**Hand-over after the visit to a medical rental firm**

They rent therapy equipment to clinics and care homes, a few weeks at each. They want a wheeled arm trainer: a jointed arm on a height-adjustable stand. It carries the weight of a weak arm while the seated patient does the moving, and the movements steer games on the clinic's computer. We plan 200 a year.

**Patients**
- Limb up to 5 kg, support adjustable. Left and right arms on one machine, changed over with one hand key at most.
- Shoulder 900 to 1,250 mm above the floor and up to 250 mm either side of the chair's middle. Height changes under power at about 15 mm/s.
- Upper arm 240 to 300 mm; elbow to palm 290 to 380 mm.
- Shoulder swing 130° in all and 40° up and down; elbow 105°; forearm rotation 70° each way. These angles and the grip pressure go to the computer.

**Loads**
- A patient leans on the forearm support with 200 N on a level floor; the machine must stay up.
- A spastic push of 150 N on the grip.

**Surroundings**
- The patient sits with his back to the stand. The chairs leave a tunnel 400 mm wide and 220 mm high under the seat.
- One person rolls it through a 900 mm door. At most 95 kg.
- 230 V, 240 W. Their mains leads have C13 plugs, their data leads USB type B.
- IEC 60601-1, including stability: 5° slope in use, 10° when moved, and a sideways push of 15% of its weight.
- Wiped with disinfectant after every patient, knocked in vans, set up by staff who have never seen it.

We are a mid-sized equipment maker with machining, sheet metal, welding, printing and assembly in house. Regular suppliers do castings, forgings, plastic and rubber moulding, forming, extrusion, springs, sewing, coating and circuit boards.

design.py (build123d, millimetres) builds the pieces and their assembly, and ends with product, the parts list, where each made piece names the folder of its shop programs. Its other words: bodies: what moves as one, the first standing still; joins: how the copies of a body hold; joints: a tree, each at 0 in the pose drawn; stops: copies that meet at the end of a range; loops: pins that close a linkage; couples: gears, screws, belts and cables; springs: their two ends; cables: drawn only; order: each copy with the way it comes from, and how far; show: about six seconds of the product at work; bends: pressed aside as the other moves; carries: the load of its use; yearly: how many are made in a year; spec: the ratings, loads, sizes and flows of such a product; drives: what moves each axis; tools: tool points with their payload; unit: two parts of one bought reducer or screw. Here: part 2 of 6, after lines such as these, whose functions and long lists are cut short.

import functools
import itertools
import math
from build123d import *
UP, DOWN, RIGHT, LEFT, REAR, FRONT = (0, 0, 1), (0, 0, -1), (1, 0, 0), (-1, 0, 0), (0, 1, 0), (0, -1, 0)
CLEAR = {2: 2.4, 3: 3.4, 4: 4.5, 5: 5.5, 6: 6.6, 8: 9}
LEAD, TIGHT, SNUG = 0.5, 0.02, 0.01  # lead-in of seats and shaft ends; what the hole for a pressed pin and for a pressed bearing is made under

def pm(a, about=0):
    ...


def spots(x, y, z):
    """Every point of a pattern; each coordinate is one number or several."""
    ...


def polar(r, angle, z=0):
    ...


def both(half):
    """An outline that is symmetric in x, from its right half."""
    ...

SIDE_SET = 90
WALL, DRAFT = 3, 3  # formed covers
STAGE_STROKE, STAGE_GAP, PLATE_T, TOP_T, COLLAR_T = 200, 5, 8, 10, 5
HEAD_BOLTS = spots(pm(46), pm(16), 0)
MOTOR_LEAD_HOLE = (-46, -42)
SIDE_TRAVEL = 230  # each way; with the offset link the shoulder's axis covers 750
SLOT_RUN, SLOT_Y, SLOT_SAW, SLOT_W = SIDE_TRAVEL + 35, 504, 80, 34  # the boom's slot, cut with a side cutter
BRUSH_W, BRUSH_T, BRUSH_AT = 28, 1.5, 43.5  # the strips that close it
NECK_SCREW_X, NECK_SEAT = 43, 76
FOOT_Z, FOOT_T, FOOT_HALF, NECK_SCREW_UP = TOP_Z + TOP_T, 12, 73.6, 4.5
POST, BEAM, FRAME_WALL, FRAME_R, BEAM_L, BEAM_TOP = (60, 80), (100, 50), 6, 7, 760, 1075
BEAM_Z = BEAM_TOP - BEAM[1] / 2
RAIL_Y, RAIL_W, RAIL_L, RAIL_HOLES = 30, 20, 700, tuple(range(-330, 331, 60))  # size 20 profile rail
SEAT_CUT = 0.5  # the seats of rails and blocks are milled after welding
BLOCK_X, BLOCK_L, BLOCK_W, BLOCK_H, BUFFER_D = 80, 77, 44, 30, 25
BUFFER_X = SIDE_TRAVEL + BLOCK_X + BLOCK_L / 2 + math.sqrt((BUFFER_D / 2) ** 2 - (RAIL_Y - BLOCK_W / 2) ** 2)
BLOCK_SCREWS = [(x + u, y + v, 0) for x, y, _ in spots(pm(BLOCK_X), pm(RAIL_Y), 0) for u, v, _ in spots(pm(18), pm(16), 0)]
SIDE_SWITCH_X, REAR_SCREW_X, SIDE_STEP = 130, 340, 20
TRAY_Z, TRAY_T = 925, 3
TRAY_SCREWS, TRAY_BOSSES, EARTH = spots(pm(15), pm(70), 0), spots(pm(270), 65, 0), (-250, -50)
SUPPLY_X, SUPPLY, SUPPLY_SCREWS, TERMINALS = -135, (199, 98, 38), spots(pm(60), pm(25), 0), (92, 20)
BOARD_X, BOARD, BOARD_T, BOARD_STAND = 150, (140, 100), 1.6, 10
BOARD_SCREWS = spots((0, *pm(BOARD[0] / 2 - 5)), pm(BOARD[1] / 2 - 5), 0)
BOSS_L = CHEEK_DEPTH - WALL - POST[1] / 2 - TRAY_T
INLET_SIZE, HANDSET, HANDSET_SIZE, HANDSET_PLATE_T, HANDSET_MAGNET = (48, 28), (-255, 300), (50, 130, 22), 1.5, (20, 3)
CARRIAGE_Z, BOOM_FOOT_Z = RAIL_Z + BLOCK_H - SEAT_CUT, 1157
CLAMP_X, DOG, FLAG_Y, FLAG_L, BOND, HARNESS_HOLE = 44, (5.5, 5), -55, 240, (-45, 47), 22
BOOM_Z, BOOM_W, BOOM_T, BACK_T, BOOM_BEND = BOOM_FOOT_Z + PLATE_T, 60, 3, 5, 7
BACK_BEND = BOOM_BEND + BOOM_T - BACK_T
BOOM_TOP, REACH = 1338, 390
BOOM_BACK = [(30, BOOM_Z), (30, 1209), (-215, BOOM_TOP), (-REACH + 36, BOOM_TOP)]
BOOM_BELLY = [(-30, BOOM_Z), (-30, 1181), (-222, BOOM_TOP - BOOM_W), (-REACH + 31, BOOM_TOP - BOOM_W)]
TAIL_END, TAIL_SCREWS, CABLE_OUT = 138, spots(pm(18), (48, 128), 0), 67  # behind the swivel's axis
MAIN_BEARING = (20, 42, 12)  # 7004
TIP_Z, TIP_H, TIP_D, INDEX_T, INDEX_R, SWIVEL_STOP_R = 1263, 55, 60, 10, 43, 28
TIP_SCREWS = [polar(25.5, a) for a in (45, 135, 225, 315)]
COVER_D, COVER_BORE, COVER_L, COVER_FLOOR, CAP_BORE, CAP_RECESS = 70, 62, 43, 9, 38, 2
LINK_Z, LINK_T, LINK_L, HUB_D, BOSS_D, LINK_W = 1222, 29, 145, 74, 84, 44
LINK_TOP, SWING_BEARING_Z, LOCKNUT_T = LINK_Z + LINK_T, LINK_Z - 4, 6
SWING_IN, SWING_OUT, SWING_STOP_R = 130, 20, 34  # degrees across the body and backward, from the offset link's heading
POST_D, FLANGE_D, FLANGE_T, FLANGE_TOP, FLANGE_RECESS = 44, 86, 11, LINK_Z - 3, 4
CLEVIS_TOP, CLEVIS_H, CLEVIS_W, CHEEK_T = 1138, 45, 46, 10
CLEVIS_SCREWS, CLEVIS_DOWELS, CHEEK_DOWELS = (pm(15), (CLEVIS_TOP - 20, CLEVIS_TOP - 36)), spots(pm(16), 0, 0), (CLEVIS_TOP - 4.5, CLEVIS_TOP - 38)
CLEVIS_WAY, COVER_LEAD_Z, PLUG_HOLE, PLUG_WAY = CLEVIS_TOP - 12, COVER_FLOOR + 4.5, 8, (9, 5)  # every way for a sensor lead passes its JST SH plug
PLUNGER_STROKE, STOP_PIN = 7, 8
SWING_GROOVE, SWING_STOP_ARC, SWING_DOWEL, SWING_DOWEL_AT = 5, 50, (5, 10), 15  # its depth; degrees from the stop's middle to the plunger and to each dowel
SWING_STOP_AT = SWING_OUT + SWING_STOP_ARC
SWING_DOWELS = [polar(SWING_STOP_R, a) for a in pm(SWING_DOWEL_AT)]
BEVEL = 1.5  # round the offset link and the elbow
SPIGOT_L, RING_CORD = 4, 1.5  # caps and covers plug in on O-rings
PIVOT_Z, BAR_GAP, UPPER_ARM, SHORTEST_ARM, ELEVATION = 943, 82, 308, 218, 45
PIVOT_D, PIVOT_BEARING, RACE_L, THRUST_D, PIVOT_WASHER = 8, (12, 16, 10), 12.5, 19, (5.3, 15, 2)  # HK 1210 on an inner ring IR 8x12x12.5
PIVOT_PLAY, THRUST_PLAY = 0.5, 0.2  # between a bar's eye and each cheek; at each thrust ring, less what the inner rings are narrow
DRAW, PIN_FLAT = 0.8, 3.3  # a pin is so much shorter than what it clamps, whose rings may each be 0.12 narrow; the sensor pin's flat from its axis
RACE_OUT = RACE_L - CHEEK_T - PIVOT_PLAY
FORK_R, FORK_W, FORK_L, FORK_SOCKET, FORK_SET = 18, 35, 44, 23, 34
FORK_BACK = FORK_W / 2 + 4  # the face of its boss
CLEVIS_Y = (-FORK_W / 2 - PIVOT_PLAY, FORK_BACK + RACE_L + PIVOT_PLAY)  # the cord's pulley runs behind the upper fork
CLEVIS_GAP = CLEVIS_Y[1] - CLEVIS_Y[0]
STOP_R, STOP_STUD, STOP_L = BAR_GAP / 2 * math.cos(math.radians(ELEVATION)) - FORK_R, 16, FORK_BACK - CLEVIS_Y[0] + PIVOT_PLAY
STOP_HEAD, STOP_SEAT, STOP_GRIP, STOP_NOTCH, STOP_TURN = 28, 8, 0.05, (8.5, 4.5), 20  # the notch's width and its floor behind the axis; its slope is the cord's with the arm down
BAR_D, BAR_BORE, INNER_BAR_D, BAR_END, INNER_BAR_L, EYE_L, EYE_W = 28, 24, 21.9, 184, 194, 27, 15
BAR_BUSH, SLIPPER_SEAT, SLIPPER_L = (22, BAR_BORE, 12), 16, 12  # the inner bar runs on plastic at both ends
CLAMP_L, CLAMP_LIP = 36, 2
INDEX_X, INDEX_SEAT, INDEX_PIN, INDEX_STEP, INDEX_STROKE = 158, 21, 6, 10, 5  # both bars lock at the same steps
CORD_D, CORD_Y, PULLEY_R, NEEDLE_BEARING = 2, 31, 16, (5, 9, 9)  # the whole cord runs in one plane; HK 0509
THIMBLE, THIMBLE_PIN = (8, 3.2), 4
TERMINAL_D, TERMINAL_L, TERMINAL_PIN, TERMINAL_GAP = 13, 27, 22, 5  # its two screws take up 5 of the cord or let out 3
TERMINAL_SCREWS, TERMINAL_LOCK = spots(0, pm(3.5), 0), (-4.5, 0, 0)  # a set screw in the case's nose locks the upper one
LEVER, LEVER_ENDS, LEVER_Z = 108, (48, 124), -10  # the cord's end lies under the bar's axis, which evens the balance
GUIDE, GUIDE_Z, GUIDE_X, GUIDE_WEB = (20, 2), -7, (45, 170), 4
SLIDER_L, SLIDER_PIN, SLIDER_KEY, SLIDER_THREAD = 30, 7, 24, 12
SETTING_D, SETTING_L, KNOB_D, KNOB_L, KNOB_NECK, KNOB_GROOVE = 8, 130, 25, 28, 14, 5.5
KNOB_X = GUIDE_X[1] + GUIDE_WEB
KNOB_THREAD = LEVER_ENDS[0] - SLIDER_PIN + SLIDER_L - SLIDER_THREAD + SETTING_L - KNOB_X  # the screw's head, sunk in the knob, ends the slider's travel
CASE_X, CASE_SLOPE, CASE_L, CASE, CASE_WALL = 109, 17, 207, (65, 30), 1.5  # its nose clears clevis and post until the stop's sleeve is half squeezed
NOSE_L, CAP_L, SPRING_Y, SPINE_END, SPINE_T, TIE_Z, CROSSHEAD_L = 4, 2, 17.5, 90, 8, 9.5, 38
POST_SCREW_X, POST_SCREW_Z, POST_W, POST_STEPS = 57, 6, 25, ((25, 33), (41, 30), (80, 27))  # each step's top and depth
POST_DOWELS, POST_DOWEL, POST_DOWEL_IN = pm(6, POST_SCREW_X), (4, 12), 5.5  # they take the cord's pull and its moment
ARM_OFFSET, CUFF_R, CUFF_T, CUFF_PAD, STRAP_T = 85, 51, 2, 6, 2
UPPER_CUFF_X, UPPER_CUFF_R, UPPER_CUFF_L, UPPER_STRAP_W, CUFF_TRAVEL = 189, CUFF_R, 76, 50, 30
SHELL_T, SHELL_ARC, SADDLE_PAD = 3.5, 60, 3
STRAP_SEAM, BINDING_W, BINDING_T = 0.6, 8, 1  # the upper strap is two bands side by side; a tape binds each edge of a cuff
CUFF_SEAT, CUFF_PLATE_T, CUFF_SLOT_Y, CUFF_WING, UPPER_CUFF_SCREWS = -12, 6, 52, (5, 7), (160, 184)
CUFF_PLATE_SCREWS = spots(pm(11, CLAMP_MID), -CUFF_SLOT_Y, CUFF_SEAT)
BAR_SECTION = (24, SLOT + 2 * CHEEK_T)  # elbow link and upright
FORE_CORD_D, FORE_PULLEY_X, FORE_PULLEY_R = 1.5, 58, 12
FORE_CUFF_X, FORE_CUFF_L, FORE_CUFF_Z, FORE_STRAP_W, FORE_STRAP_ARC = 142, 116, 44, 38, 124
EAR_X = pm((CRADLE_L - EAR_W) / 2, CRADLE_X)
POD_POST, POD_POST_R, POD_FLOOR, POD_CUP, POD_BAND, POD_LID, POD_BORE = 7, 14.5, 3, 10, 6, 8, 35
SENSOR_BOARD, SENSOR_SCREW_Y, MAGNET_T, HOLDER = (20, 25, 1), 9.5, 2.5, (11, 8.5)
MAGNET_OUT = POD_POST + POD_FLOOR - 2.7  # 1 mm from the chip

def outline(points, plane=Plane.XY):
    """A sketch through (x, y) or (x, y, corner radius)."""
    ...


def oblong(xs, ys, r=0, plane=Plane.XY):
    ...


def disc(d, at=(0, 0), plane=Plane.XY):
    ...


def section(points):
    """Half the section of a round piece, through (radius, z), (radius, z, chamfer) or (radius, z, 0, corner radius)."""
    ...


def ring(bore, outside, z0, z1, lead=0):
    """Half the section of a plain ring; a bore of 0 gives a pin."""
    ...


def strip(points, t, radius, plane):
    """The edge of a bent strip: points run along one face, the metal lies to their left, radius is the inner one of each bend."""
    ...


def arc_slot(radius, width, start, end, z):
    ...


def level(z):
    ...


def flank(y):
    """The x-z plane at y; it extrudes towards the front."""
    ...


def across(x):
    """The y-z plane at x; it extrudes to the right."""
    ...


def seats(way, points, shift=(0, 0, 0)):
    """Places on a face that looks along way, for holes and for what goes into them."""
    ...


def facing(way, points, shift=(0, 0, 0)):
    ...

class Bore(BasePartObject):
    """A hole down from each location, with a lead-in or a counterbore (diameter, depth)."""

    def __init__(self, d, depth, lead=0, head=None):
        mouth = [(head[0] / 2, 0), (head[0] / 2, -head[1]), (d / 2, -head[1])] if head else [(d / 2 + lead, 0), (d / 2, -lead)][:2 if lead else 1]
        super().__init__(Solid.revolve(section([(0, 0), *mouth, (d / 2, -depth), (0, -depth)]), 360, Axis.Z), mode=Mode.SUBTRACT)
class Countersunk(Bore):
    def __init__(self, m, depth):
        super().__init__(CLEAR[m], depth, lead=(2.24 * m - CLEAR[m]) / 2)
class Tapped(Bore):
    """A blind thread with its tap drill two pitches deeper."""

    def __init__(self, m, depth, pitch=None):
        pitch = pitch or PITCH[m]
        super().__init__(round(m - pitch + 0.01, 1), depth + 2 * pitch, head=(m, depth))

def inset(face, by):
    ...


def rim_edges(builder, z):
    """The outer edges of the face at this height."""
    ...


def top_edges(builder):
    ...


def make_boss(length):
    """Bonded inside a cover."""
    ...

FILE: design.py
def make_brush_strip():
    """Stuck under an edge of the boom's slot, its bristles towards -y."""
    with BuildPart() as brush:
        extrude(oblong(pm(SLOT_RUN + 25), pm(BRUSH_W / 2)), BRUSH_T / 2, both=True)
        extrude(oblong((SIDE_SET - BOOM_W / 2 - 1, SIDE_SET + CLAMP_X + 5), (-BRUSH_W, 2)), BRUSH_T, both=True, mode=Mode.SUBTRACT)
    return brush.part


def make_shell_boss():
    return make_boss(BOSS_L)


def make_head_foot():
    with BuildPart() as foot:
        extrude(oblong(pm(63), pm(FOOT_HALF), 6), FOOT_T)
        with facing(DOWN, HEAD_BOLTS):
            Bore(CLEAR[8], FOOT_T)
        with facing(DOWN, [MOTOR_LEAD_HOLE, (0, 0)]):
            Bore(14, FOOT_T)
        for side in (1, -1):
            with facing((0, side, 0), spots(pm(NECK_SCREW_X), side * FOOT_HALF, NECK_SCREW_UP)):
                Tapped(5, 11)
    return foot.part


def box_tube(w, h, wall, r, plane=Plane.XY):
    return oblong(pm(w / 2), pm(h / 2), r, plane) - oblong(pm(w / 2 - wall), pm(h / 2 - wall), r - wall, plane)


HEAD_POST_L = BEAM_TOP - BEAM[1] - FOOT_Z - FOOT_T


def make_head_post():
    with BuildPart() as post:
        extrude(box_tube(*POST, FRAME_WALL, FRAME_R), HEAD_POST_L)
        with facing(FRONT, [(x, -POST[1] / 2, TRAY_Z - FOOT_Z - FOOT_T + z) for x, z, _ in TRAY_SCREWS]):
            Bore(5, FRAME_WALL)  # M5
    return post.part


def make_beam():
    top = BEAM[1] / 2
    with BuildPart() as beam:
        extrude(box_tube(*BEAM, FRAME_WALL, FRAME_R, Plane.YZ), BEAM_L / 2, both=True)
        for side in (1, -1):  # each rail lies against a shoulder
            extrude(oblong(pm(BEAM_L / 2), (side * (RAIL_Y - RAIL_W / 2), side * BEAM[0] / 2), 0, level(top)), -SEAT_CUT, dir=UP, mode=Mode.SUBTRACT)
        with Locations(*seats(UP, spots(RAIL_HOLES, pm(RAIL_Y), top)), *seats(REAR, spots(pm(REAR_SCREW_X), BEAM[0] / 2, 0))):
            Bore(5, FRAME_WALL)  # M5
        with facing(UP, spots(pm(BUFFER_X), 0, top)):
            Bore(6, FRAME_WALL)  # M6
        with facing(UP, spots(tuple(range(-SIDE_TRAVEL, SIDE_TRAVEL + 1, SIDE_STEP)), 0, top), (CLAMP_X, 0, 0)):
            Bore(DOG[0] + 0.5, FRAME_WALL)  # for the side clamp's dog point
        with facing(FRONT, [(SIDE_SWITCH_X, -BEAM[0] / 2, 0)]):
            Bore(8, FRAME_WALL)  # M8 x 1
        with facing(DOWN, [(SIDE_SWITCH_X, 0, -top)]):
            Bore(14, FRAME_WALL)
    return beam.part


def make_tray():
    with BuildPart() as tray:
        extrude(oblong(pm(295), pm(90), 10), TRAY_T)
        with facing(DOWN, TRAY_SCREWS + TRAY_BOSSES):
            Bore(CLEAR[5], TRAY_T)
        with facing(DOWN, SUPPLY_SCREWS, (-SUPPLY_X, 0, 0)):
            Bore(CLEAR[3], TRAY_T)
        with facing(DOWN, BOARD_SCREWS, (-BOARD_X, 0, 0)):
            Bore(4.2, TRAY_T)  # clinch stand-offs
        with facing(DOWN, [(-EARTH[0], EARTH[1])]):
            Bore(CLEAR[4], TRAY_T)  # earth stud
    return tray.part


def make_main_board():
    with BuildPart() as board:
        extrude(oblong(pm(BOARD[0] / 2), pm(BOARD[1] / 2)), BOARD_T)
        with facing(DOWN, BOARD_SCREWS):
            Bore(3.2, BOARD_T)
    return board.part


def make_power_supply():
    length, width, height = SUPPLY
    with BuildPart() as supply:
        extrude(oblong(pm(length / 2), pm(width / 2), 1), height)
        extrude(oblong(pm(8, TERMINALS[0]), pm(36), 0, level(TERMINALS[1])), height, mode=Mode.SUBTRACT)  # covered terminal strip
        with facing(DOWN, SUPPLY_SCREWS):
            Bore(3, 6)
    return supply.part


def make_mains_inlet():
    """Its panel face is z = 0."""
    w, h = INLET_SIZE
    with BuildPart() as inlet:
        extrude(oblong(pm(w / 2 - 0.1), pm(h / 2 - 0.1), 2.2), -32)
        extrude(oblong(pm(w / 2 + 2), pm(h / 2 + 2), 3), 2.5)
        extrude(outline(both([(w / 2 - 0.1, -WALL - 6), (w / 2 + 0.5, -WALL - 0.05)]), Plane.XZ), 5, both=True)  # catches
        extrude(oblong(pm(w / 2 - 4), pm(h / 2 - 4), 2, level(2.5)), -12, mode=Mode.SUBTRACT)
    return inlet.part


def make_handset():
    """Two hold-to-run keys and a stop key."""
    w, h, t = HANDSET_SIZE
    with BuildPart() as handset:
        extrude(oblong(pm(w / 2), pm(h / 2), 12), t)
        fillet(top_edges(handset), 5)
        for y, d, rise in ((38, 26, 8), (0, 18, 2), (-28, 18, 2)):
            extrude(disc(d, (0, y), level(t)), rise)
        with facing(DOWN, [(0, 0, 0)]):
            Bore(HANDSET_MAGNET[0] + 0.2, HANDSET_MAGNET[1])
    return handset.part


def make_handset_plate():
    with BuildPart() as plate:
        extrude(oblong(pm(HANDSET_SIZE[0] / 2 - 5), pm(40), 6), HANDSET_PLATE_T)
    return plate.part


def make_stop_button():
    with BuildPart() as button:
        revolve(section([(0, -42), (11.1, -42), (11.1, 0), (15, 0), (15, 10), (9, 10), (9, 18), (20, 18), (20, 27, 0, 5), (0, 31)]), Axis.Z)
    return button.part


def make_panel_socket(mouth):
    with BuildPart() as socket:
        revolve(section([(0, -28), (11.1, -28), (11.1, 0), (13.5, 0), (13.5, 2.5, LEAD), (0, 2.5)]), Axis.Z)
        extrude(oblong(pm(mouth[0] / 2), pm(mouth[1] / 2), mouth[2], level(2.5)), -9, mode=Mode.SUBTRACT)
    return socket.part


RAIL_SECTION = both([(10, 0), (10, 6), (7, 9), (7, 11), (10, 14), (10, 16), (8.5, 17.5)])


def make_rail():
    with BuildPart() as rail:
        extrude(outline(RAIL_SECTION, Plane.YZ), RAIL_L / 2, both=True)
        with facing(UP, spots(RAIL_HOLES, 0, 17.5)):
            Bore(6, 17.5, head=(9.5, 8.5))
    return rail.part


def make_rail_block():
    with BuildPart() as block:
        extrude(oblong(pm(BLOCK_W / 2), (4.6, BLOCK_H), 1, Plane.YZ), BLOCK_L / 2, both=True)
        extrude(Plane.YZ * inset(outline(RAIL_SECTION), -0.04), BLOCK_L, both=True, mode=Mode.SUBTRACT)
        with facing(UP, spots(pm(18), pm(16), BLOCK_H)):
            Bore(5, 7)
    return block.part


def make_buffer(d, height, stud, length):
    with BuildPart() as buffer:
        revolve(section([(0, -length), (stud / 2, -length), (stud / 2, 0), (d / 2, 0), (d / 2, height, 1), (0, height)]), Axis.Z)
    return buffer.part


# ================================================================ boom
BOOM_NECK_L = BOOM_FOOT_Z - CARRIAGE_Z - PLATE_T


def make_carriage_plate():
    with BuildPart() as plate:
        extrude(oblong(pm(BLOCK_X + 30), pm(-FLAG_Y), 6), PLATE_T)
        for y in pm(RAIL_Y):
            extrude(oblong(pm(BLOCK_X + 30), pm(BLOCK_W / 2 + 0.2, y)), SEAT_CUT, mode=Mode.SUBTRACT)
        with facing(DOWN, BLOCK_SCREWS):
            Bore(CLEAR[5], PLATE_T)
        with facing(DOWN, [(CLAMP_X, 0)]):
            Bore(8, PLATE_T)  # M8
        with facing(DOWN, [BOND]):
            Bore(4, PLATE_T)  # M4
    return plate.part


def make_side_flag():
    """Covers the side switch while the boom is set for a left arm."""
    with BuildPart() as flag:
        extrude(outline(both([(FLAG_L / 2, BEAM_Z - 10, 4), (FLAG_L / 2, BEAM_Z + 10, 4), (BLOCK_X, CARRIAGE_Z + PLATE_T / 2, 4)]), flank(FLAG_Y)), 2)
    return flag.part


def make_boom_neck():
    with BuildPart() as neck:
        extrude(box_tube(BOOM_W, SLOT_W - 4, BOOM_T, 2 * BOOM_T), BOOM_NECK_L)
        with facing(REAR, [(0, SLOT_W / 2 - 2, BOOM_NECK_L / 2)]):
            Bore(HARNESS_HOLE, BOOM_T)
    return neck.part


def make_boom_foot():
    with BuildPart() as foot:
        extrude(oblong(pm(56), pm(42), 4), PLATE_T)
        extrude(oblong(pm(20), pm(10), 6), PLATE_T, mode=Mode.SUBTRACT)
        with facing(DOWN, [(CLAMP_X, 0)]):
            Bore(CLEAR[8], PLATE_T)
    return foot.part

def make_boom_side():
    (a, b, c, _), (d, e, f, _), step = BOOM_BACK, BOOM_BELLY, TIP_Z + TIP_H - 0.5
    nose = [(-REACH + 25, BOOM_TOP), (-REACH + 25, step, 1.5), (-REACH + 3, step), (-REACH + 3, BOOM_TOP - BOOM_W)]
    with BuildPart() as side:
        extrude(outline([a, (*b, BOOM_BEND + BOOM_T), (*c, BOOM_BEND + BOOM_T), *nose, (*f, BOOM_BEND), (*e, BOOM_BEND), d], Plane.YZ), BOOM_T)
    return side.part


def make_boom_back():
    with BuildPart() as back:
        extrude(strip(BOOM_BACK, BACK_T, BACK_BEND, Plane.YZ), BOOM_W / 2 - BOOM_T, both=True)
        with facing(UP, TAIL_SCREWS, (0, -REACH, BOOM_TOP)):
            Bore(CLEAR[6], BACK_T)
    return back.part


def make_boom_belly():
    with BuildPart() as belly:
        extrude(strip(BOOM_BELLY[::-1], BOOM_T, BOOM_BEND, Plane.YZ), BOOM_W / 2 - BOOM_T, both=True)
        with facing(DOWN, [(0, CABLE_OUT - REACH, BOOM_TOP - BOOM_W)]):
            Bore(13, BOOM_T)
    return belly.part


def make_cable_sleeve():
    with BuildPart() as sleeve:
        revolve(section([(5.2, -16), (6, -16), (6.5, -2), (8, -2), (8, 0), (6.5, 0), (6.5, BOOM_T), (7.5, BOOM_T), (6, BOOM_T + 3), (5.2, BOOM_T + 3)]), Axis.Z)
    return sleeve.part


def make_grommet(bore, hole, wall):
    r = hole / 2
    with BuildPart() as grommet:
        revolve(section([(bore / 2, -2), (r + 2, -2, 1), (r + 2, 0), (r, 0), (r, wall), (r + 1, wall), (r - 0.5, wall + 2.5), (bore / 2, wall + 2.5)]), Axis.Z)
    return grommet.part


def make_knob_screw(d, length, dog=None):
    """Knurled screw; the origin is the end of its thread."""
    with BuildPart() as knob:
        revolve(section([(0, 0), (d / 2, 0, 0.6), (d / 2, length), (6, length), (6, length + 10), (12, length + 10, 0.6), (12, length + 15, 0.6), (0, length + 15)]), Axis.Z)
        if dog:
            revolve(section([(0, -dog[1]), (dog[0] / 2, -dog[1], LEAD), (dog[0] / 2, 0), (0, 0)]), Axis.Z)
    return knob.part


# ================================================================ A1: boom swivel
def make_tip_housing():
    """Its tail is drawn up against the boom's back, and clears the other three walls."""
    half, r = BOOM_W / 2 - BOOM_T - 0.5, TIP_D / 2
    tail_low, tail_top = BOOM_TOP - BOOM_W + BOOM_T + 0.5 - TIP_Z, BOOM_TOP - BACK_T - TIP_Z
    with BuildPart() as housing:
        extrude(outline(both([(r, -r, r), (r, 2), (half, 2), (half, r, 16)])), TIP_H)
        extrude(oblong(pm(half), (2, TAIL_END), 2, level(tail_low)), TIP_H - tail_low)
        extrude(oblong(pm(half), (COVER_D / 2 + 2, TAIL_END), 2, level(TIP_H)), tail_top - TIP_H)
        extrude(oblong(pm(10), (CABLE_OUT - 14, TAIL_END + 20), 8.5), tail_top, mode=Mode.SUBTRACT)  # cable ways
        extrude(oblong(pm(10), (0, TAIL_END), 0, level(TIP_H)), tail_top, mode=Mode.SUBTRACT)
        with facing(UP, [(0, 0, TIP_H)]):
            Bore(MAIN_BEARING[1], TIP_H, LEAD)
        with Locations(*seats(UP, TIP_SCREWS, (0, 0, TIP_H)), *seats(DOWN, TIP_SCREWS)):
            Tapped(4, 11)
        with facing(UP, TAIL_SCREWS, (0, 0, tail_top)):
            Tapped(6, 15)
    return housing.part


def make_index_plate():
    with BuildPart() as plate:
        with BuildSketch() as plan:
            Circle(HUB_D / 2 - 1)
            SlotCenterToCenter(2 * INDEX_R, 24)
            fillet([v for v in plan.vertices() if 30 < abs(v.X) < 36 and abs(v.Y) > 1], 7)
        extrude(amount=INDEX_T)
        with facing(DOWN, [(0, 0, 0)]):
            Bore(MAIN_BEARING[1] - 6, INDEX_T)
        with facing(DOWN, TIP_SCREWS):
            Countersunk(4, INDEX_T)
        with facing(DOWN, spots(pm(INDEX_R), 0, 0)):
            Bore(12, INDEX_T)  # M12 x 1.5; the plunger goes in either lobe
        with facing(DOWN, [polar(SWIVEL_STOP_R, 90)]):
            Bore(STOP_PIN - TIGHT, INDEX_T)
    return plate.part


def make_spacer(bore, outside, length):
    with BuildPart() as spacer:
        revolve(ring(bore, outside, 0, length), Axis.Z)
    return spacer.part


SWIVEL_SPREAD = TIP_H - CAP_RECESS - MAIN_BEARING[2]
SWIVEL_NUT_Z = TIP_Z + TIP_H - CAP_RECESS
SWING_NUT_Z = SWING_BEARING_Z + 2 * MAIN_BEARING[2]
HUB_RECESS, SHAFT_HEAD, LINK_SET_Z, CAP_SET_Z, CAP_SEAT = 7, 5, 15, 24, MAIN_BEARING[1] / 2 - 0.15


def make_bearing_spacer():
    return make_spacer(37, MAIN_BEARING[1] - 0.1, SWIVEL_SPREAD - MAIN_BEARING[2])


def make_inner_spacer():
    # ground 0.02 shorter than the outer spacer, which sets the preload; drawn alike
    return make_spacer(MAIN_BEARING[0] + 0.1, 26, SWIVEL_SPREAD - MAIN_BEARING[2])


def make_swivel_spacer():
    return make_spacer(MAIN_BEARING[0] + 0.1, 26, TIP_Z - LINK_TOP)


def make_swing_spacer():
    return make_spacer(MAIN_BEARING[0] + 0.1, 26, SWING_BEARING_Z - FLANGE_TOP + FLANGE_RECESS)


def key_socket(flats, z, way):
    """A broached socket, 0.8 of its width deep, by which a shaft is held against its locknut; the drilled hole goes on for the chips."""
    extrude(hexagon(flats, z), way * 0.8 * flats, mode=Mode.SUBTRACT)
    extrude(disc(flats - 0.2, plane=level(z)), way * 1.2 * flats, mode=Mode.SUBTRACT)


def make_hanging_shaft(grip):
    """Head below, M20 x 1 and the magnet's holder above."""
    r, end = MAIN_BEARING[0] / 2, grip + LOCKNUT_T + 0.5
    with BuildPart() as shaft:
        revolve(section([(0, -SHAFT_HEAD), (14, -SHAFT_HEAD, LEAD), (14, 0, LEAD), (r, 0), (r, grip - 3), (r - 0.8, grip - 3), (r - 0.8, grip - 0.5),
                         (r, grip - 0.5), (r, end, 0.8), (0, end)]), Axis.Z)
        key_socket(10, -SHAFT_HEAD, 1)
        with facing(UP, [(0, 0, end)]):
            Bore(HOLDER[0], HOLDER[1] - 2)
    return shaft.part


def make_magnet_holder():
    """Keeps the magnet's field out of the steel shaft."""
    with BuildPart() as holder:
        revolve(ring(0, HOLDER[0] - 0.05, -HOLDER[1], 0, 0.3), Axis.Z)
        with facing(UP, [(0, 0, 0)]):
            Bore(6.1, MAGNET_T)
    return holder.part


def make_swivel_shaft():
    return make_hanging_shaft(SWIVEL_NUT_Z - LINK_Z - HUB_RECESS)


def make_swing_shaft():
    return make_hanging_shaft(SWING_NUT_Z - CLEVIS_TOP + CLEVIS_H)


def make_sensor_cover():
    r, seat = COVER_D / 2, MAIN_BEARING[1] / 2 - 0.05
    with BuildPart() as cover:
        revolve(section([(18, -CAP_RECESS), (seat, -CAP_RECESS, 0.3), (seat, 0), (r, 0, LEAD), (r, COVER_L), (COVER_BORE / 2, COVER_L, LEAD), (COVER_BORE / 2, COVER_FLOOR),
                         (6, COVER_FLOOR), (6, COVER_FLOOR - POD_FLOOR), (18, COVER_FLOOR - POD_FLOOR)]), Axis.Z)
        with facing(UP, TIP_SCREWS, (0, 0, COVER_FLOOR)):
            Bore(CLEAR[4], COVER_FLOOR)
        with facing(UP, spots(0, pm(SENSOR_SCREW_Y), COVER_FLOOR)):
            Bore(2, POD_FLOOR)  # M2
        with facing(REAR, [(0, r, COVER_LEAD_Z)]):
            Bore(PLUG_HOLE, 6)
    return cover.part


def spigot(bore, way=-1, z=0):
    """Half the section of a spigot with its O-ring's groove, from its end to its shoulder at z."""
    r, root, (near, far) = bore / 2 - 0.1, bore / 2 - 0.8 * RING_CORD, pm(1, SPIGOT_L / 2)
    return [(r, z + way * SPIGOT_L, 0.3), (r, z + way * far), (root, z + way * far), (root, z + way * near), (r, z + way * near), (r, z)]


def make_o_ring(bore):
    """The ring for a spigot in this bore."""
    with BuildPart() as o_ring:
        Torus((bore - 1) / 2, RING_CORD / 2)
    return o_ring.part


def make_cap(d, rim, crown, bore, hollow):
    """A black cap: its rim and crown stand above z = 0, its spigot plugs in below."""
    inside = bore / 2 - 3
    with BuildPart() as cap:
        revolve(section([(inside, -SPIGOT_L), *spigot(bore), (d / 2, 0), (d / 2, rim, 0, 1), (d / 4, crown, 0, d), (0, crown), (0, hollow), (inside, hollow)]), Axis.Z)
    return cap.part


def make_top_cap():
    return make_cap(COVER_D, 5.5, 7, COVER_BORE, 2)


def make_hub_cap():
    return make_cap(62, 2.5, 3.5, CAP_BORE, 0)


def make_elbow_cap():
    return make_cap(50, 2, 8, CAP_BORE, 4.5)


def make_offset_link():
    with BuildPart() as link:
        with BuildSketch() as plan:
            Circle(HUB_D / 2)
            with Locations((LINK_L, 0)):
                Circle(BOSS_D / 2)
            add(oblong((0, LINK_L), pm(LINK_W / 2)))
            fillet([v for v in plan.vertices() if abs(abs(v.Y) - LINK_W / 2) < 0.01], 12)
        extrude(amount=LINK_T)
        extrude(disc(50, (LINK_L, 0)), SWING_BEARING_Z - 2 - LINK_Z)
        with BuildSketch(level(LINK_T)) as lobe:  # carries the second index hole
            Circle(HUB_D / 2)
            add(outline([(-20, -20), (-20, 20), (-INDEX_R - 9, 7, 7), (-INDEX_R - 9, -7, 7)]))
            fillet([v for v in lobe.vertices() if 12 < abs(v.Y) < 17], 9)
        extrude(amount=-INDEX_T)
        chamfer([edge for z in (0, LINK_T) for edge in rim_edges(link, z)], BEVEL)
        extrude(oblong((56, 98), pm(14), 8.5, level(LINK_T)), -18, mode=Mode.SUBTRACT)  # lightening pocket
        extrude(arc_slot(SWIVEL_STOP_R, STOP_PIN + 0.2, 90, 270, LINK_T), -5, mode=Mode.SUBTRACT)
        with facing(UP, [(0, 0, LINK_T)]):
            Bore(MAIN_BEARING[0], LINK_T, LEAD)
        with facing(DOWN, [(0, 0, 0)]):
            Bore(CAP_BORE, HUB_RECESS, LEAD)
        with facing(UP, [(LINK_L, 0, LINK_T)]):
            Bore(MAIN_BEARING[1] - SNUG, LINK_TOP - SWING_BEARING_Z, LEAD)
            Bore(MAIN_BEARING[1] - 6, LINK_T + 10)
        with facing(UP, spots(pm(INDEX_R), 0, LINK_T)):
            Bore(STOP_PIN + 0.1, 8, LEAD)
        with facing(UP, [(LINK_L - SWING_STOP_R, 0, LINK_T)]):
            Bore(10.5, LINK_T, head=(12, 15))  # M12 x 1.5
        with facing(REAR, [(0, HUB_D / 2, LINK_SET_Z)]):
            Bore(4, HUB_D / 2, head=(5, 15))  # M4
        with facing(REAR, [(LINK_L, BOSS_D / 2, CAP_SET_Z)]):
            Bore(4, BOSS_D / 2, head=(5, 10))  # M4
    return link.part


def make_plunger(d, height, nose):
    """Index plunger for a pin of d, with a thread 4 larger; its hexagon seats on z = 0."""
    bore, r = d / 2 + 0.02, d / 2 + 2
    with BuildPart() as body:
        revolve(section([(bore, -nose), (r - 0.8, -nose), (r - 0.8, -9), (r, -9), (r, height - 6, LEAD), (bore, height - 6), (bore, 4 + PLUNGER_STROKE),
                         (r - 0.9, 4 + PLUNGER_STROKE), (r - 0.9, 1), (bore, 1)]), Axis.Z)
        extrude(hexagon(d + 6, 0) - disc(d + 3), 4)
    return body.part


def make_plunger_pin(d, height, nose, tilt, roll=25):
    tip, r = -nose - PLUNGER_STROKE + 0.5, d / 2
    with BuildPart() as pin:
        revolve(section([(0, tip), (r, tip, LEAD), (r, 1), (r + 1, 1), (r + 1, 4), (r, 4), (r, height - 5.9), (r + 2, height - 5.9, LEAD), (r + 2, height, 1), (0, height)]), Axis.Z)
        with Locations(Pos(0, 0, height - 3) * Rot(roll, -tilt, 0) * Pos(10, 0, 0)):
            Torus(10, 1)
    return pin.part


# ================================================================ A2: shoulder swing
SWING_BOARD_Z = 2


def make_swing_cap():
    end, board_top = SWING_NUT_Z - LINK_TOP + 0.5, SWING_BOARD_Z + SENSOR_BOARD[2]
    with BuildPart() as cap:
        revolve(section([(18, end), (CAP_SEAT, end, LEAD), (CAP_SEAT, 0), (25, 0), (24, 8, 0, 5), (12, 12, 0, 40), (0, 12),
                         (0, 9.5), (12, 9.5), (18, 7)]), Axis.Z)
        with Locations(*spots(0, pm(SENSOR_SCREW_Y), board_top)):
            Cylinder(2.7, 7, align=(Align.CENTER, Align.CENTER, Align.MIN))
        with facing(DOWN, spots(0, pm(SENSOR_SCREW_Y), board_top)):
            Bore(1.7, 6.5)
        extrude(oblong(pm(PLUG_WAY[0] / 2), pm(2, board_top + 1.5), 1, across(16)), 10, mode=Mode.SUBTRACT)
    return cap.part


POST_L = FLANGE_TOP - CLEVIS_TOP


def make_shoulder_post():
    """The swing plunger runs in the groove. The stop lies in it too; the slot in its floor ends the stop's way for a left and for a right limb."""
    bore = MAIN_BEARING[0] / 2
    with BuildPart() as post:
        revolve(section([(bore, 0, LEAD), (POST_D / 2, 0, LEAD), (POST_D / 2, POST_L - FLANGE_T), (FLANGE_D / 2, POST_L - FLANGE_T, 1), (FLANGE_D / 2, POST_L, 1),
                         (26, POST_L), (26, POST_L - FLANGE_RECESS), (bore, POST_L - FLANGE_RECESS)]), Axis.Z)
        extrude(arc_slot(SWING_STOP_R, STOP_PIN + 0.2, *pm(SWING_IN, 180), POST_L), -SWING_GROOVE, mode=Mode.SUBTRACT)
        extrude(arc_slot(SWING_STOP_R, SWING_DOWEL[0] + 0.1, *pm(SWING_STOP_AT + SWING_DOWEL_AT, 180), POST_L), -FLANGE_T, mode=Mode.SUBTRACT)
        with facing(DOWN, CLEVIS_DOWELS):
            Bore(6.1, 9)
    return post.part


def make_swing_stop():
    """Either end cradles the plunger's pin."""
    with BuildPart() as stop:
        extrude(arc_slot(SWING_STOP_R, STOP_PIN - 0.2, *pm(SWING_STOP_ARC), 0), SWING_GROOVE)
        extrude(outline([(0, 0), *(polar(2 * SWING_STOP_R, a)[:2] for a in pm(SWING_STOP_ARC - 4))]), SWING_GROOVE, mode=Mode.INTERSECT)
        with facing(DOWN, [polar(SWING_STOP_R, a) for a in pm(SWING_STOP_ARC)]):
            Bore(STOP_PIN + 0.1, SWING_GROOVE)
        with facing(DOWN, SWING_DOWELS):
            Bore(SWING_DOWEL[0] - TIGHT, SWING_GROOVE)
        with facing(DOWN, [(SWING_STOP_R, 0, 0)]):
            Bore(5, SWING_GROOVE)  # M5
    return stop.part


def make_clevis_block():
    half = CLEVIS_W / 2
    with BuildPart() as block:
        # the cord passes its cut-off corner when the arm is raised
        extrude(outline([(-half, 0), (-half, -CLEVIS_H), (half - 8, -CLEVIS_H), (half, 17 - CLEVIS_H), (half, 0)], flank(CLEVIS_Y[1])), CLEVIS_GAP)
        with facing(UP, [(0, 0, 0)]):
            Bore(MAIN_BEARING[0], CLEVIS_H, LEAD)
        with facing(UP, CLEVIS_DOWELS):
            Bore(6 - TIGHT, 9)
        # both cables lie under the front cheek, away from the balance cord
        extrude(oblong(pm(half), pm(PLUG_WAY[0] / 2, CLEVIS_WAY - CLEVIS_TOP), 0, flank(CLEVIS_Y[0])), -PLUG_WAY[1], mode=Mode.SUBTRACT)
        for side, y in zip((-1, 1), CLEVIS_Y):
            with facing((0, side, 0), spots(CLEVIS_SCREWS[0], y, CLEVIS_SCREWS[1]), (0, 0, -CLEVIS_TOP)):
                Tapped(5, 12.5)
            with facing((0, side, 0), spots(0, y, CHEEK_DOWELS), (0, 0, -CLEVIS_TOP)):
                Bore(4 - TIGHT, 6)
    return block.part


def make_cheek():
    """Flat, its outer face up; the origin is the lower pivot."""
    r = CLEVIS_W / 2
    with BuildPart() as cheek:
        extrude(outline(both([(r, -r, r), (r, CLEVIS_TOP - PIVOT_Z, 3)])), CHEEK_T)
        with facing(UP, spots(0, (0, BAR_GAP), CHEEK_T)):
            Bore(PIVOT_BEARING[1] - TIGHT, CHEEK_T, 0.3)
        with facing(UP, spots(*CLEVIS_SCREWS, CHEEK_T), (0, -PIVOT_Z, 0)):
            Bore(CLEAR[5], CHEEK_T, head=(10, 4.5))
        with facing(DOWN, spots(0, CHEEK_DOWELS, 0), (0, -PIVOT_Z, 0)):
            Bore(4 + TIGHT, 7)
        with facing(DOWN, [(0, BAR_GAP / 2, 0)]):
            Bore(STOP_HEAD, STOP_SEAT, 0.3)
    return cheek.part


def stop_stud_section():
    r, head, end = (STOP_STUD + STOP_GRIP) / 2, STOP_HEAD / 2 - 0.02, CLEVIS_GAP + STOP_SEAT - LEAD
    return [(0, -STOP_SEAT), (r - LEAD, -STOP_SEAT), (r, LEAD - STOP_SEAT), (r, STOP_L), (head, STOP_L), (head, end - LEAD), (head - LEAD, end), (0, end)]


def make_stop_stud():
    """Lies in both cheeks."""
    with BuildPart() as stud:
        revolve(section(stop_stud_section()), Axis.Z)
        extrude(oblong((-STOP_NOTCH[1], STOP_HEAD), pm(STOP_HEAD), 0, level(CLEVIS_GAP)), -STOP_NOTCH[0], mode=Mode.SUBTRACT)
    return stud.part


def make_stop_bush():
    with BuildPart() as bush:
        revolve(ring(STOP_STUD, STOP_HEAD + STOP_GRIP, -STOP_SEAT, 0, LEAD), Axis.Z)
    return bush.part


def make_stop_sleeve():
    with BuildPart() as sleeve:
        revolve(ring(STOP_STUD, 2 * STOP_R, 0, STOP_L), Axis.Z)
    return sleeve.part


# ================================================================ A3: parallelogram and its spring
LINK_HALF = BAR_SECTION[1] / 2
CLEVIS_FACES, LINK_FACES = (CLEVIS_Y[0] - CHEEK_T, CLEVIS_Y[1] + CHEEK_T), pm(LINK_HALF)


def make_pivot_pin(faces):
    """Its two end screws clamp the inner rings and the bar's eye together."""
    near, far = faces[0] - RACE_OUT + DRAW / 2, faces[1] + RACE_OUT - DRAW / 2
    with BuildPart() as pin:
        revolve(ring(0, PIVOT_D, near, far, 0.3), Axis.Z)
        with Locations(*seats(UP, [(0, 0, far)]), *seats(DOWN, [(0, 0, near)])):
            Tapped(5, 12.5)
    return pin.part


def make_shoulder_pin():
    return make_pivot_pin(CLEVIS_FACES)


def make_elbow_pin():
    return make_pivot_pin(LINK_FACES)


def make_sensor_pin():
    """A set screw in the bar's eye bears on its flat, so that the magnet keeps its zero."""
    seat, top, (_, flange, t) = LINK_HALF + RACE_OUT, LINK_HALF + MAGNET_OUT, PIVOT_WASHER
    with BuildPart() as pin:
        revolve(section([(0, DRAW - seat), (PIVOT_D / 2, DRAW - seat, 0.3), (PIVOT_D / 2, seat), (flange / 2, seat), (flange / 2, seat + t), (5.5, seat + t), (5.5, top, 0.3), (0, top)]), Axis.Z)
        extrude(oblong((PIN_FLAT, PIVOT_D), pm(PIVOT_D)), 2.5, both=True, mode=Mode.SUBTRACT)
        with facing(DOWN, [(0, 0, DRAW - seat)]):
            Tapped(5, 12.5)
        with facing(UP, [(0, 0, top)]):
            Bore(6.1, MAGNET_T)
    return pin.part


def make_thrust_ring():
    """Takes a pivot's end load and covers its needles."""
    return make_spacer(PIVOT_BEARING[0] + 0.1, THRUST_D, RACE_OUT - THRUST_PLAY)


def make_pivot_spacer():
    """Stands on the lower pivot where the upper one has the pulley."""
    return make_spacer(PIVOT_D + 0.1, PIVOT_BEARING[0], RACE_L)


def make_fork():
    with BuildPart() as fork:
        extrude(outline([(-FORK_R, -FORK_R, FORK_R), (FORK_L, -FORK_R, 1), (FORK_L, FORK_R, 1), (-FORK_R, FORK_R, FORK_R)], Plane.XZ), FORK_W / 2, both=True)
        extrude(disc(2 * FORK_R, plane=flank(FORK_BACK)), FORK_BACK)
        with facing(REAR, [(0, FORK_BACK, 0)]):
            Bore(PIVOT_D, FORK_BACK + FORK_W / 2, 0.3)
        with facing(RIGHT, [(FORK_L, 0, 0)]):
            Bore(BAR_D + 0.05, FORK_L - FORK_SOCKET, LEAD)
        with facing(DOWN, [(FORK_SET, 0, -FORK_R)]):
            Bore(4, 6)  # M4
    return fork.part


def make_pulley(r, cord, bore, faces):
    """For a cord on a pitch radius of r, which runs at z = 0."""
    root, rim, half = r - cord / 2, r + 1.5, cord / 2 + 0.25
    with BuildPart() as pulley:
        revolve(section([(bore / 2, faces[0], 0.3), (rim, faces[0], 0.3), (rim, -half), (root, -half), (root, half), (rim, half), (rim, faces[1], 0.3), (bore / 2, faces[1], 0.3)]), Axis.Z)
    return pulley.part


def make_shoulder_pulley():
    return make_pulley(PULLEY_R, CORD_D, PIVOT_BEARING[1] - TIGHT, (FORK_BACK + 0.2 - CORD_Y, CLEVIS_Y[1] - PIVOT_PLAY - CORD_Y))


def make_crosshead_pulley():
    return make_pulley(SPRING_Y, CORD_D, NEEDLE_BEARING[1] - TIGHT, pm(NEEDLE_BEARING[2] / 2))


def make_cord_pulley():
    return make_pulley(FORE_PULLEY_R, FORE_CORD_D, NEEDLE_BEARING[1] - TIGHT, pm(NEEDLE_BEARING[2] / 2))


def make_thimble():
    """A cord's spliced eye lies round it and swings with it on its pin."""
    r, half, bore = THIMBLE[0] / 2, THIMBLE[1] / 2, THIMBLE_PIN / 2 + 0.05
    with BuildPart() as thimble:
        revolve(section([(bore, -half), (r, -half), (r, -CORD_D / 2), (r - 1, -CORD_D / 2), (r - 1, CORD_D / 2), (r, CORD_D / 2), (r, half), (bore, half)]), Axis.Z)
    return thimble.part


def make_cord_terminal():
    """Holds a cord's second eye inside the spring. It hangs on two screws, which set the cord's length and keep it from twisting."""
    r = TERMINAL_D / 2
    with BuildPart() as terminal:
        revolve(ring(0, TERMINAL_D, 0, TERMINAL_L, LEAD), Axis.Z)
        extrude(oblong(pm(THIMBLE[1] / 2 + 0.1), (TERMINAL_PIN - THIMBLE[0] / 2 - 1.5, TERMINAL_L + 5), 1.6, Plane.YZ), r, both=True, mode=Mode.SUBTRACT)
        with facing(DOWN, TERMINAL_SCREWS):
            Tapped(3, 13)
        with facing(REAR, [(0, r, TERMINAL_PIN)]):
            Bore(THIMBLE_PIN - TIGHT, TERMINAL_D)
    return terminal.part


def make_outer_bar():
    with BuildPart() as bar:
        extrude(disc(BAR_D, plane=across(FORK_SOCKET)) - disc(BAR_BORE, plane=across(FORK_SOCKET)), BAR_END - CLAMP_LIP - FORK_SOCKET)
        with Locations(*seats(UP, [(INDEX_X, 0, BAR_D / 2)]), *seats(REAR, [(INDEX_X, BAR_D / 2, 0)])):
            Bore(INDEX_PIN + 0.5, 5)
        with facing(DOWN, [(INDEX_X, 0, -BAR_D / 2)]):
            Bore(4.2, 5)
    return bar.part


def stop_groove(ends, z):
    """For a stop of 4 that stands at each end in turn."""
    return oblong((ends[0] - 2.05, ends[1] + 2.05), pm(2.25), 2.25, level(z))


def make_inner_bar():
    """The origin is the elbow pivot. The lower bar is locked from above and the upper one from behind, each in its row of holes."""
    r, tail, steps = INNER_BAR_D / 2, SLIPPER_L - INNER_BAR_L, tuple(range(INDEX_X - UPPER_ARM, INDEX_X - SHORTEST_ARM + 1, INDEX_STEP))
    with BuildPart() as bar:
        revolve(outline([(-INNER_BAR_L, 0), (-INNER_BAR_L, SLIPPER_SEAT / 2 - LEAD), (LEAD - INNER_BAR_L, SLIPPER_SEAT / 2), (tail, SLIPPER_SEAT / 2), (tail, r), (r, r), (r, 0)]), Axis.X)
        extrude(outline([(-INNER_BAR_L, -r - 1), (0, -r - 1), (r - 1, -4), (r - 1, 4), (0, r + 1), (-INNER_BAR_L, r + 1)], Plane.XZ), r + 1, both=True, mode=Mode.INTERSECT)
        for side in (1, -1):
            extrude(oblong((-EYE_L, 20), pm(20), 0, flank(side * EYE_W / 2)), -side * 10, mode=Mode.SUBTRACT)
        extrude(stop_groove((steps[0], steps[-1]), 3.5 - r), -4, mode=Mode.SUBTRACT)
        with Locations(*seats(UP, spots(steps, 0, r)), *seats(REAR, spots(steps, r, 0))):
            Bore(INDEX_PIN + 0.1, INDEX_STROKE)
        with facing(REAR, [(0, EYE_W / 2, 0)]):
            Bore(PIVOT_D, EYE_W, 0.3)
        with facing(RIGHT, [(r - 1, 0, 0)]):
            Bore(4, r - 1)  # M4
    return bar.part


def make_bar_slipper():
    with BuildPart() as slipper:
        revolve(ring(SLIPPER_SEAT - 0.08, BAR_BORE - 0.1, 0, SLIPPER_L, LEAD), Axis.Z)
    return slipper.part


def make_bar_collar(points, way):
    """Bonded on an outer bar's end, with these corners in y and z; its index plunger stands along way, its stop screw below."""
    with BuildPart() as collar:
        extrude(outline(points, across(BAR_END)), -CLAMP_L)
        # clears the elbow link when the shortest arm is raised
        extrude(outline([(BAR_END, 2 - FORK_R), (BAR_END - 5, -FORK_R - 3), (BAR_END, -FORK_R - 3)], Plane.XZ), FORK_R + 4, both=True, mode=Mode.SUBTRACT)
        with facing(LEFT, [(BAR_END - CLAMP_L, 0, 0)]):
            Bore(BAR_D + 0.05, CLAMP_L - CLAMP_LIP, LEAD)
            Bore(BAR_BORE + 1, CLAMP_L)
        with facing(way, [Vector(way) * INDEX_SEAT], (INDEX_X, 0, 0)):
            Bore(10, INDEX_SEAT - BAR_BORE / 2)  # M10 x 1
        with facing(DOWN, [(INDEX_X, 0, -FORK_R)]):
            Bore(4, 6)  # M4
    return collar.part

def make_bar_plunger():
    """A low index plunger; its hexagon seats on z = 0."""
    with BuildPart() as body:
        revolve(ring(INDEX_PIN + 0.04, 10, BAR_D / 2 + 0.3 - INDEX_SEAT, 11, 0.3), Axis.Z)
        extrude(hexagon(12, 0) - disc(9), 3)
    return body.part


def make_bar_plunger_pin():
    r, tip = INDEX_PIN / 2, BAR_BORE / 2 - INDEX_STROKE - INDEX_SEAT
    with BuildPart() as pin:
        revolve(section([(0, tip), (r, tip, LEAD), (r, 11.05), (5.2, 11.05), (5.2, 4), (8, 4), (8, 9), (10.5, 11), (10.5, 15, 1), (0, 15)]), Axis.Z)
    return pin.part


# The case's axis is the tangent to the shoulder pulley, and the cord leaves it through the rear spring.
ON_CASE = Rot(0, -CASE_SLOPE, 0) * Pos(CASE_X / math.cos(math.radians(CASE_SLOPE)) + PULLEY_R * math.tan(math.radians(CASE_SLOPE)), CORD_Y - SPRING_Y, PULLEY_R)


def make_spring_post():
    collar = make_bar_collar([(-FORK_R, -FORK_R), (INDEX_SEAT, -FORK_R), (INDEX_SEAT, FORK_R), (-FORK_R, FORK_R)], REAR)
    under = ON_CASE * Pos(0, 0, -CASE[1] / 2)
    with BuildPart() as post:
        for top, depth in POST_STEPS:
            extrude(oblong((BAR_END - POST_W, BAR_END), (FORK_R, top), 0, flank(INDEX_SEAT)), depth)
        split(bisect_by=Plane(under), keep=Keep.BOTTOM)
        add(collar)
        with Locations(under * Pos(POST_SCREW_X, 0, 0)):
            Tapped(5, 11)
        with Locations(*[under * Pos(x, 0, 0) for x in POST_DOWELS]):
            Bore(POST_DOWEL[0] - TIGHT, POST_DOWEL_IN + 1.5)
    return post.part


GUIDE_LOBE = GUIDE[0] / 2 + 3


def make_cuff_clamp():
    """Carries the lever's guide behind the bar, and the cuff plate under either wing."""
    tip, top, (near, far), (low, high) = CUFF_SLOT_Y + CUFF_WING[0], CUFF_SEAT + CUFF_WING[1], pm(GUIDE_LOBE, CORD_Y), pm(GUIDE_LOBE, GUIDE_Z)
    collar = make_bar_collar([(-FORK_R, -FORK_R, 1), (near, -FORK_R, 5.5), (near + 4, low, 2), (far, low, 7.5), (far, CUFF_SEAT), (tip, CUFF_SEAT), (tip, top, 1), (far, top),
                              (far, high, 8), (FORK_R, high), (FORK_R, INDEX_SEAT, 1), (-FORK_R, INDEX_SEAT, 1), (-FORK_R, top), (-tip, top, 1), (-tip, CUFF_SEAT), (-FORK_R, CUFF_SEAT)], UP)
    with BuildPart() as clamp:
        add(collar)
        # clears the elbow link when the shortest arm is lowered
        extrude(outline([(BAR_END, INDEX_SEAT - 6), (BAR_END, INDEX_SEAT), (BAR_END - 6, INDEX_SEAT)], Plane.XZ), FORK_R, both=True, mode=Mode.SUBTRACT)
        with facing(LEFT, [(BAR_END - CLAMP_L, CORD_Y, GUIDE_Z)]):
            Bore(GUIDE[0] + 0.05, GUIDE_X[1] - BAR_END + CLAMP_L, LEAD)
        with facing(RIGHT, [(BAR_END, CORD_Y, GUIDE_Z)]):
            Bore(KNOB_NECK, BAR_END - KNOB_X, LEAD)
            Bore(SETTING_D + 0.5, CLAMP_L)
        with facing(DOWN, [(KNOB_X + KNOB_GROOVE, CORD_Y, low)]):
            Bore(3, GUIDE_LOBE)  # M3, which keeps the knob in
        with facing(DOWN, [(x, side * y, z) for x, y, z in CUFF_PLATE_SCREWS for side in (1, -1)]):
            Bore(5, CUFF_WING[1])  # M5
    return clamp.part


def make_lever_guide():
    """The cord leaves through its slot, in which the slider's key runs."""
    (d, wall), (start, end) = GUIDE, GUIDE_X
    with BuildPart() as guide:
        extrude(disc(d, plane=across(start)) - disc(d - 2 * wall, plane=across(start)), end - start)
        extrude(stop_groove((start - 5, LEVER_ENDS[1] - SLIDER_PIN + SLIDER_KEY), 0), d, mode=Mode.SUBTRACT)
        with facing(REAR, spots(tuple(range(LEVER_ENDS[0], LEVER_ENDS[1] + 1, 19)), d / 2, 0), (SLIDER_L - SLIDER_PIN, 0, 0)):
            Bore(3, d / 2)
    return guide.part


def make_lever_slider():
    """z runs towards the elbow, x is up."""
    r = GUIDE[0] / 2 - GUIDE[1] - 0.05
    with BuildPart() as slider:
        revolve(ring(0, 2 * r, 0, SLIDER_L, LEAD), Axis.Z)
        extrude(oblong(pm(THIMBLE[1] / 2 + 0.1), (-5, SLIDER_PIN + THIMBLE[0] / 2 + 1), 1.6, Plane.YZ), r, both=True, mode=Mode.SUBTRACT)
        with facing(UP, [(0, 0, SLIDER_L)]):
            Bore(6.8, SLIDER_L, head=(SETTING_D, SLIDER_THREAD + 1))  # M8
        with facing(REAR, [(LEVER_Z - GUIDE_Z, r, SLIDER_PIN)]):
            Bore(THIMBLE_PIN - TIGHT, 2 * r)
        with facing(RIGHT, [(r, 0, SLIDER_KEY)]):
            Bore(4, r)  # M4
    return slider.part


def make_support_knob():
    """The setting screw's nut."""
    bore, neck, face, (near, far) = SETTING_D / 2, KNOB_NECK / 2 - 0.05, BAR_END - KNOB_X + LEAD, pm(1.6, KNOB_GROOVE)
    with BuildPart() as knob:
        revolve(section([(bore, 0), (neck, 0, LEAD), (neck, near), (neck - 1.2, near), (neck - 1.2, far), (neck, far), (neck, face), (KNOB_D / 2, face, LEAD),
                         (KNOB_D / 2, KNOB_L, LEAD), (7, KNOB_L), (7, KNOB_THREAD), (bore, KNOB_THREAD)]), Axis.Z)
        with BuildSketch(level(face)):
            with PolarLocations(KNOB_D / 2 + 2, 8):
                Circle(3.5)
        extrude(amount=KNOB_L, mode=Mode.SUBTRACT)
    return knob.part


def make_cuff_plate():
    """Its slot lets the cuff move towards the shoulder for a short arm; turned end for end with the cuff, it serves the other side."""
    (first, _, _), (last, _, _) = CUFF_PLATE_SCREWS
    end, near, far = last + CUFF_TRAVEL + 9, -ARM_OFFSET - 14, -CORD_Y - GUIDE_LOBE - 0.2
    with BuildPart() as plate:
        extrude(outline([(133, near, 6), (191, near, 6), (end, -CUFF_SLOT_Y - 10, 6), (end, far, 6), (133, far, 6)]), CUFF_PLATE_T)
        extrude(oblong((first - 2.55, last + CUFF_TRAVEL + 2.55), pm(2.75, -CUFF_SLOT_Y), 2.75), CUFF_PLATE_T, mode=Mode.SUBTRACT)
        with facing(DOWN, spots(UPPER_CUFF_SCREWS, -ARM_OFFSET, 0)):
            Bore(5, CUFF_PLATE_T)  # M5
    return plate.part


def make_wrap(r, t, width, arc, holes=(), d=4.2):
    """Padding or webbing rolled about x, centred on z = -r; holes are (x, degrees from there)."""
    with BuildPart() as wrap:
        revolve(Rot(-arc / 2, 0, 0) * oblong(pm(width / 2), (-r, t - r), 0, Plane.XZ), Axis.X, arc)
        for x, angle in holes:
            with Locations(Rot(angle, 0, 0) * Pos(x, 0, -r - 0.5) * Rot(180, 0, 0)):
                Bore(d, t + 1.5)
    return wrap.part


CUFF_ARC, UPPER_STRAP_ARC, PAD_HOLE, CUFF_HOLE, LOOP_TAB = 356, 280, 7, CLEAR[5], (2.1, 1, UPPER_STRAP_W - 4, 340)
LOOP_AT, LOOP_W, TAIL_ARC = 62, 8, 190  # degrees from the top
SADDLE_R = UPPER_CUFF_R - CUFF_T - SHELL_T
UPPER_PAD = (UPPER_CUFF_R - CUFF_T, CUFF_PAD, UPPER_CUFF_L, (CUFF_ARC - SHELL_ARC) / 2 - 1)
UPPER_STRAP = (UPPER_CUFF_R + STRAP_T, STRAP_T, (UPPER_STRAP_W - STRAP_SEAM) / 2, UPPER_STRAP_ARC)
STRAP_TAIL = (UPPER_CUFF_R + 2 * STRAP_T, STRAP_T, (LOOP_TAB[2] - STRAP_SEAM) / 2, TAIL_ARC)
UPPER_BINDING, FORE_BINDING = ((r + BINDING_T, BINDING_T, BINDING_W, arc) for r, arc in ((UPPER_CUFF_R, UPPER_STRAP_ARC), (CUFF_R, FORE_STRAP_ARC)))
UPPER_CUFF_HOLES = [(x - UPPER_CUFF_X, 0) for x in UPPER_CUFF_SCREWS]
FORE_CUFF_HOLES = [(x - FORE_CUFF_X, a) for x in EAR_X for a in (-90, 90)]


def make_upper_cuff():
    return make_wrap(UPPER_CUFF_R, CUFF_T, UPPER_CUFF_L, CUFF_ARC, UPPER_CUFF_HOLES, CUFF_HOLE)


def make_cuff_shell():
    """A saddle inside the upper cuff, which clamps it to the cuff plate."""
    blank = make_wrap(UPPER_CUFF_R - CUFF_T, SHELL_T, UPPER_CUFF_L - 4, SHELL_ARC)
    with BuildPart() as shell:
        add(blank)
        fillet(shell.edges().filter_by(Axis.X).group_by(Axis.Z)[-1], SHELL_T - 1)
        with facing(UP, [(x, 0, -SADDLE_R) for x, _ in UPPER_CUFF_HOLES]):
            Countersunk(5, SHELL_T + 1)
            Cylinder(1.12 * 5, 1, align=(Align.CENTER, Align.CENTER, Align.MIN), mode=Mode.SUBTRACT)
    return shell.part


def make_saddle_pad():
    return make_wrap(SADDLE_R, SADDLE_PAD, UPPER_CUFF_L, SHELL_ARC, UPPER_CUFF_HOLES, PAD_HOLE)


def make_upper_pad():
    """One lines each flap of the cuff."""
    return make_wrap(*UPPER_PAD)


def make_upper_strap():
    return make_wrap(*UPPER_STRAP)


def make_upper_binding():
    return make_wrap(*UPPER_BINDING)


def make_strap_tail():
    """The strap's end, drawn through the loop and laid back on itself."""
    return make_wrap(*STRAP_TAIL)


def make_loop_tab():
    return make_wrap(*LOOP_TAB)


def make_strap_loop():
    with BuildPart() as loop:
        rail = oblong(pm(UPPER_STRAP_W / 2 + 3), pm(LOOP_W / 2), LOOP_W / 2).outer_wire()
        sweep(Plane(rail @ 0, z_dir=rail % 0) * disc(2), rail)
    return loop.part


def make_spring_case():
    with BuildPart() as case:
        extrude(box_tube(*CASE, CASE_WALL, CASE_WALL, across(NOSE_L)), CASE_L - NOSE_L - CAP_L)
        extrude(oblong((97, 190), pm(2.75), 2.75, flank(-CASE[0] / 2)), -CASE_WALL, mode=Mode.SUBTRACT)  # its pin keeps the springs in while the cap is off
        with facing(UP, [(POST_SCREW_X, 0, CASE[1] / 2)]):
            Bore(CLEAR[5], CASE[1], head=(9.5, CASE_WALL))
        with facing(DOWN, spots(POST_DOWELS, 0, -CASE[1] / 2)):
            Bore(POST_DOWEL[0] + 0.2, CASE_WALL)
    return case.part
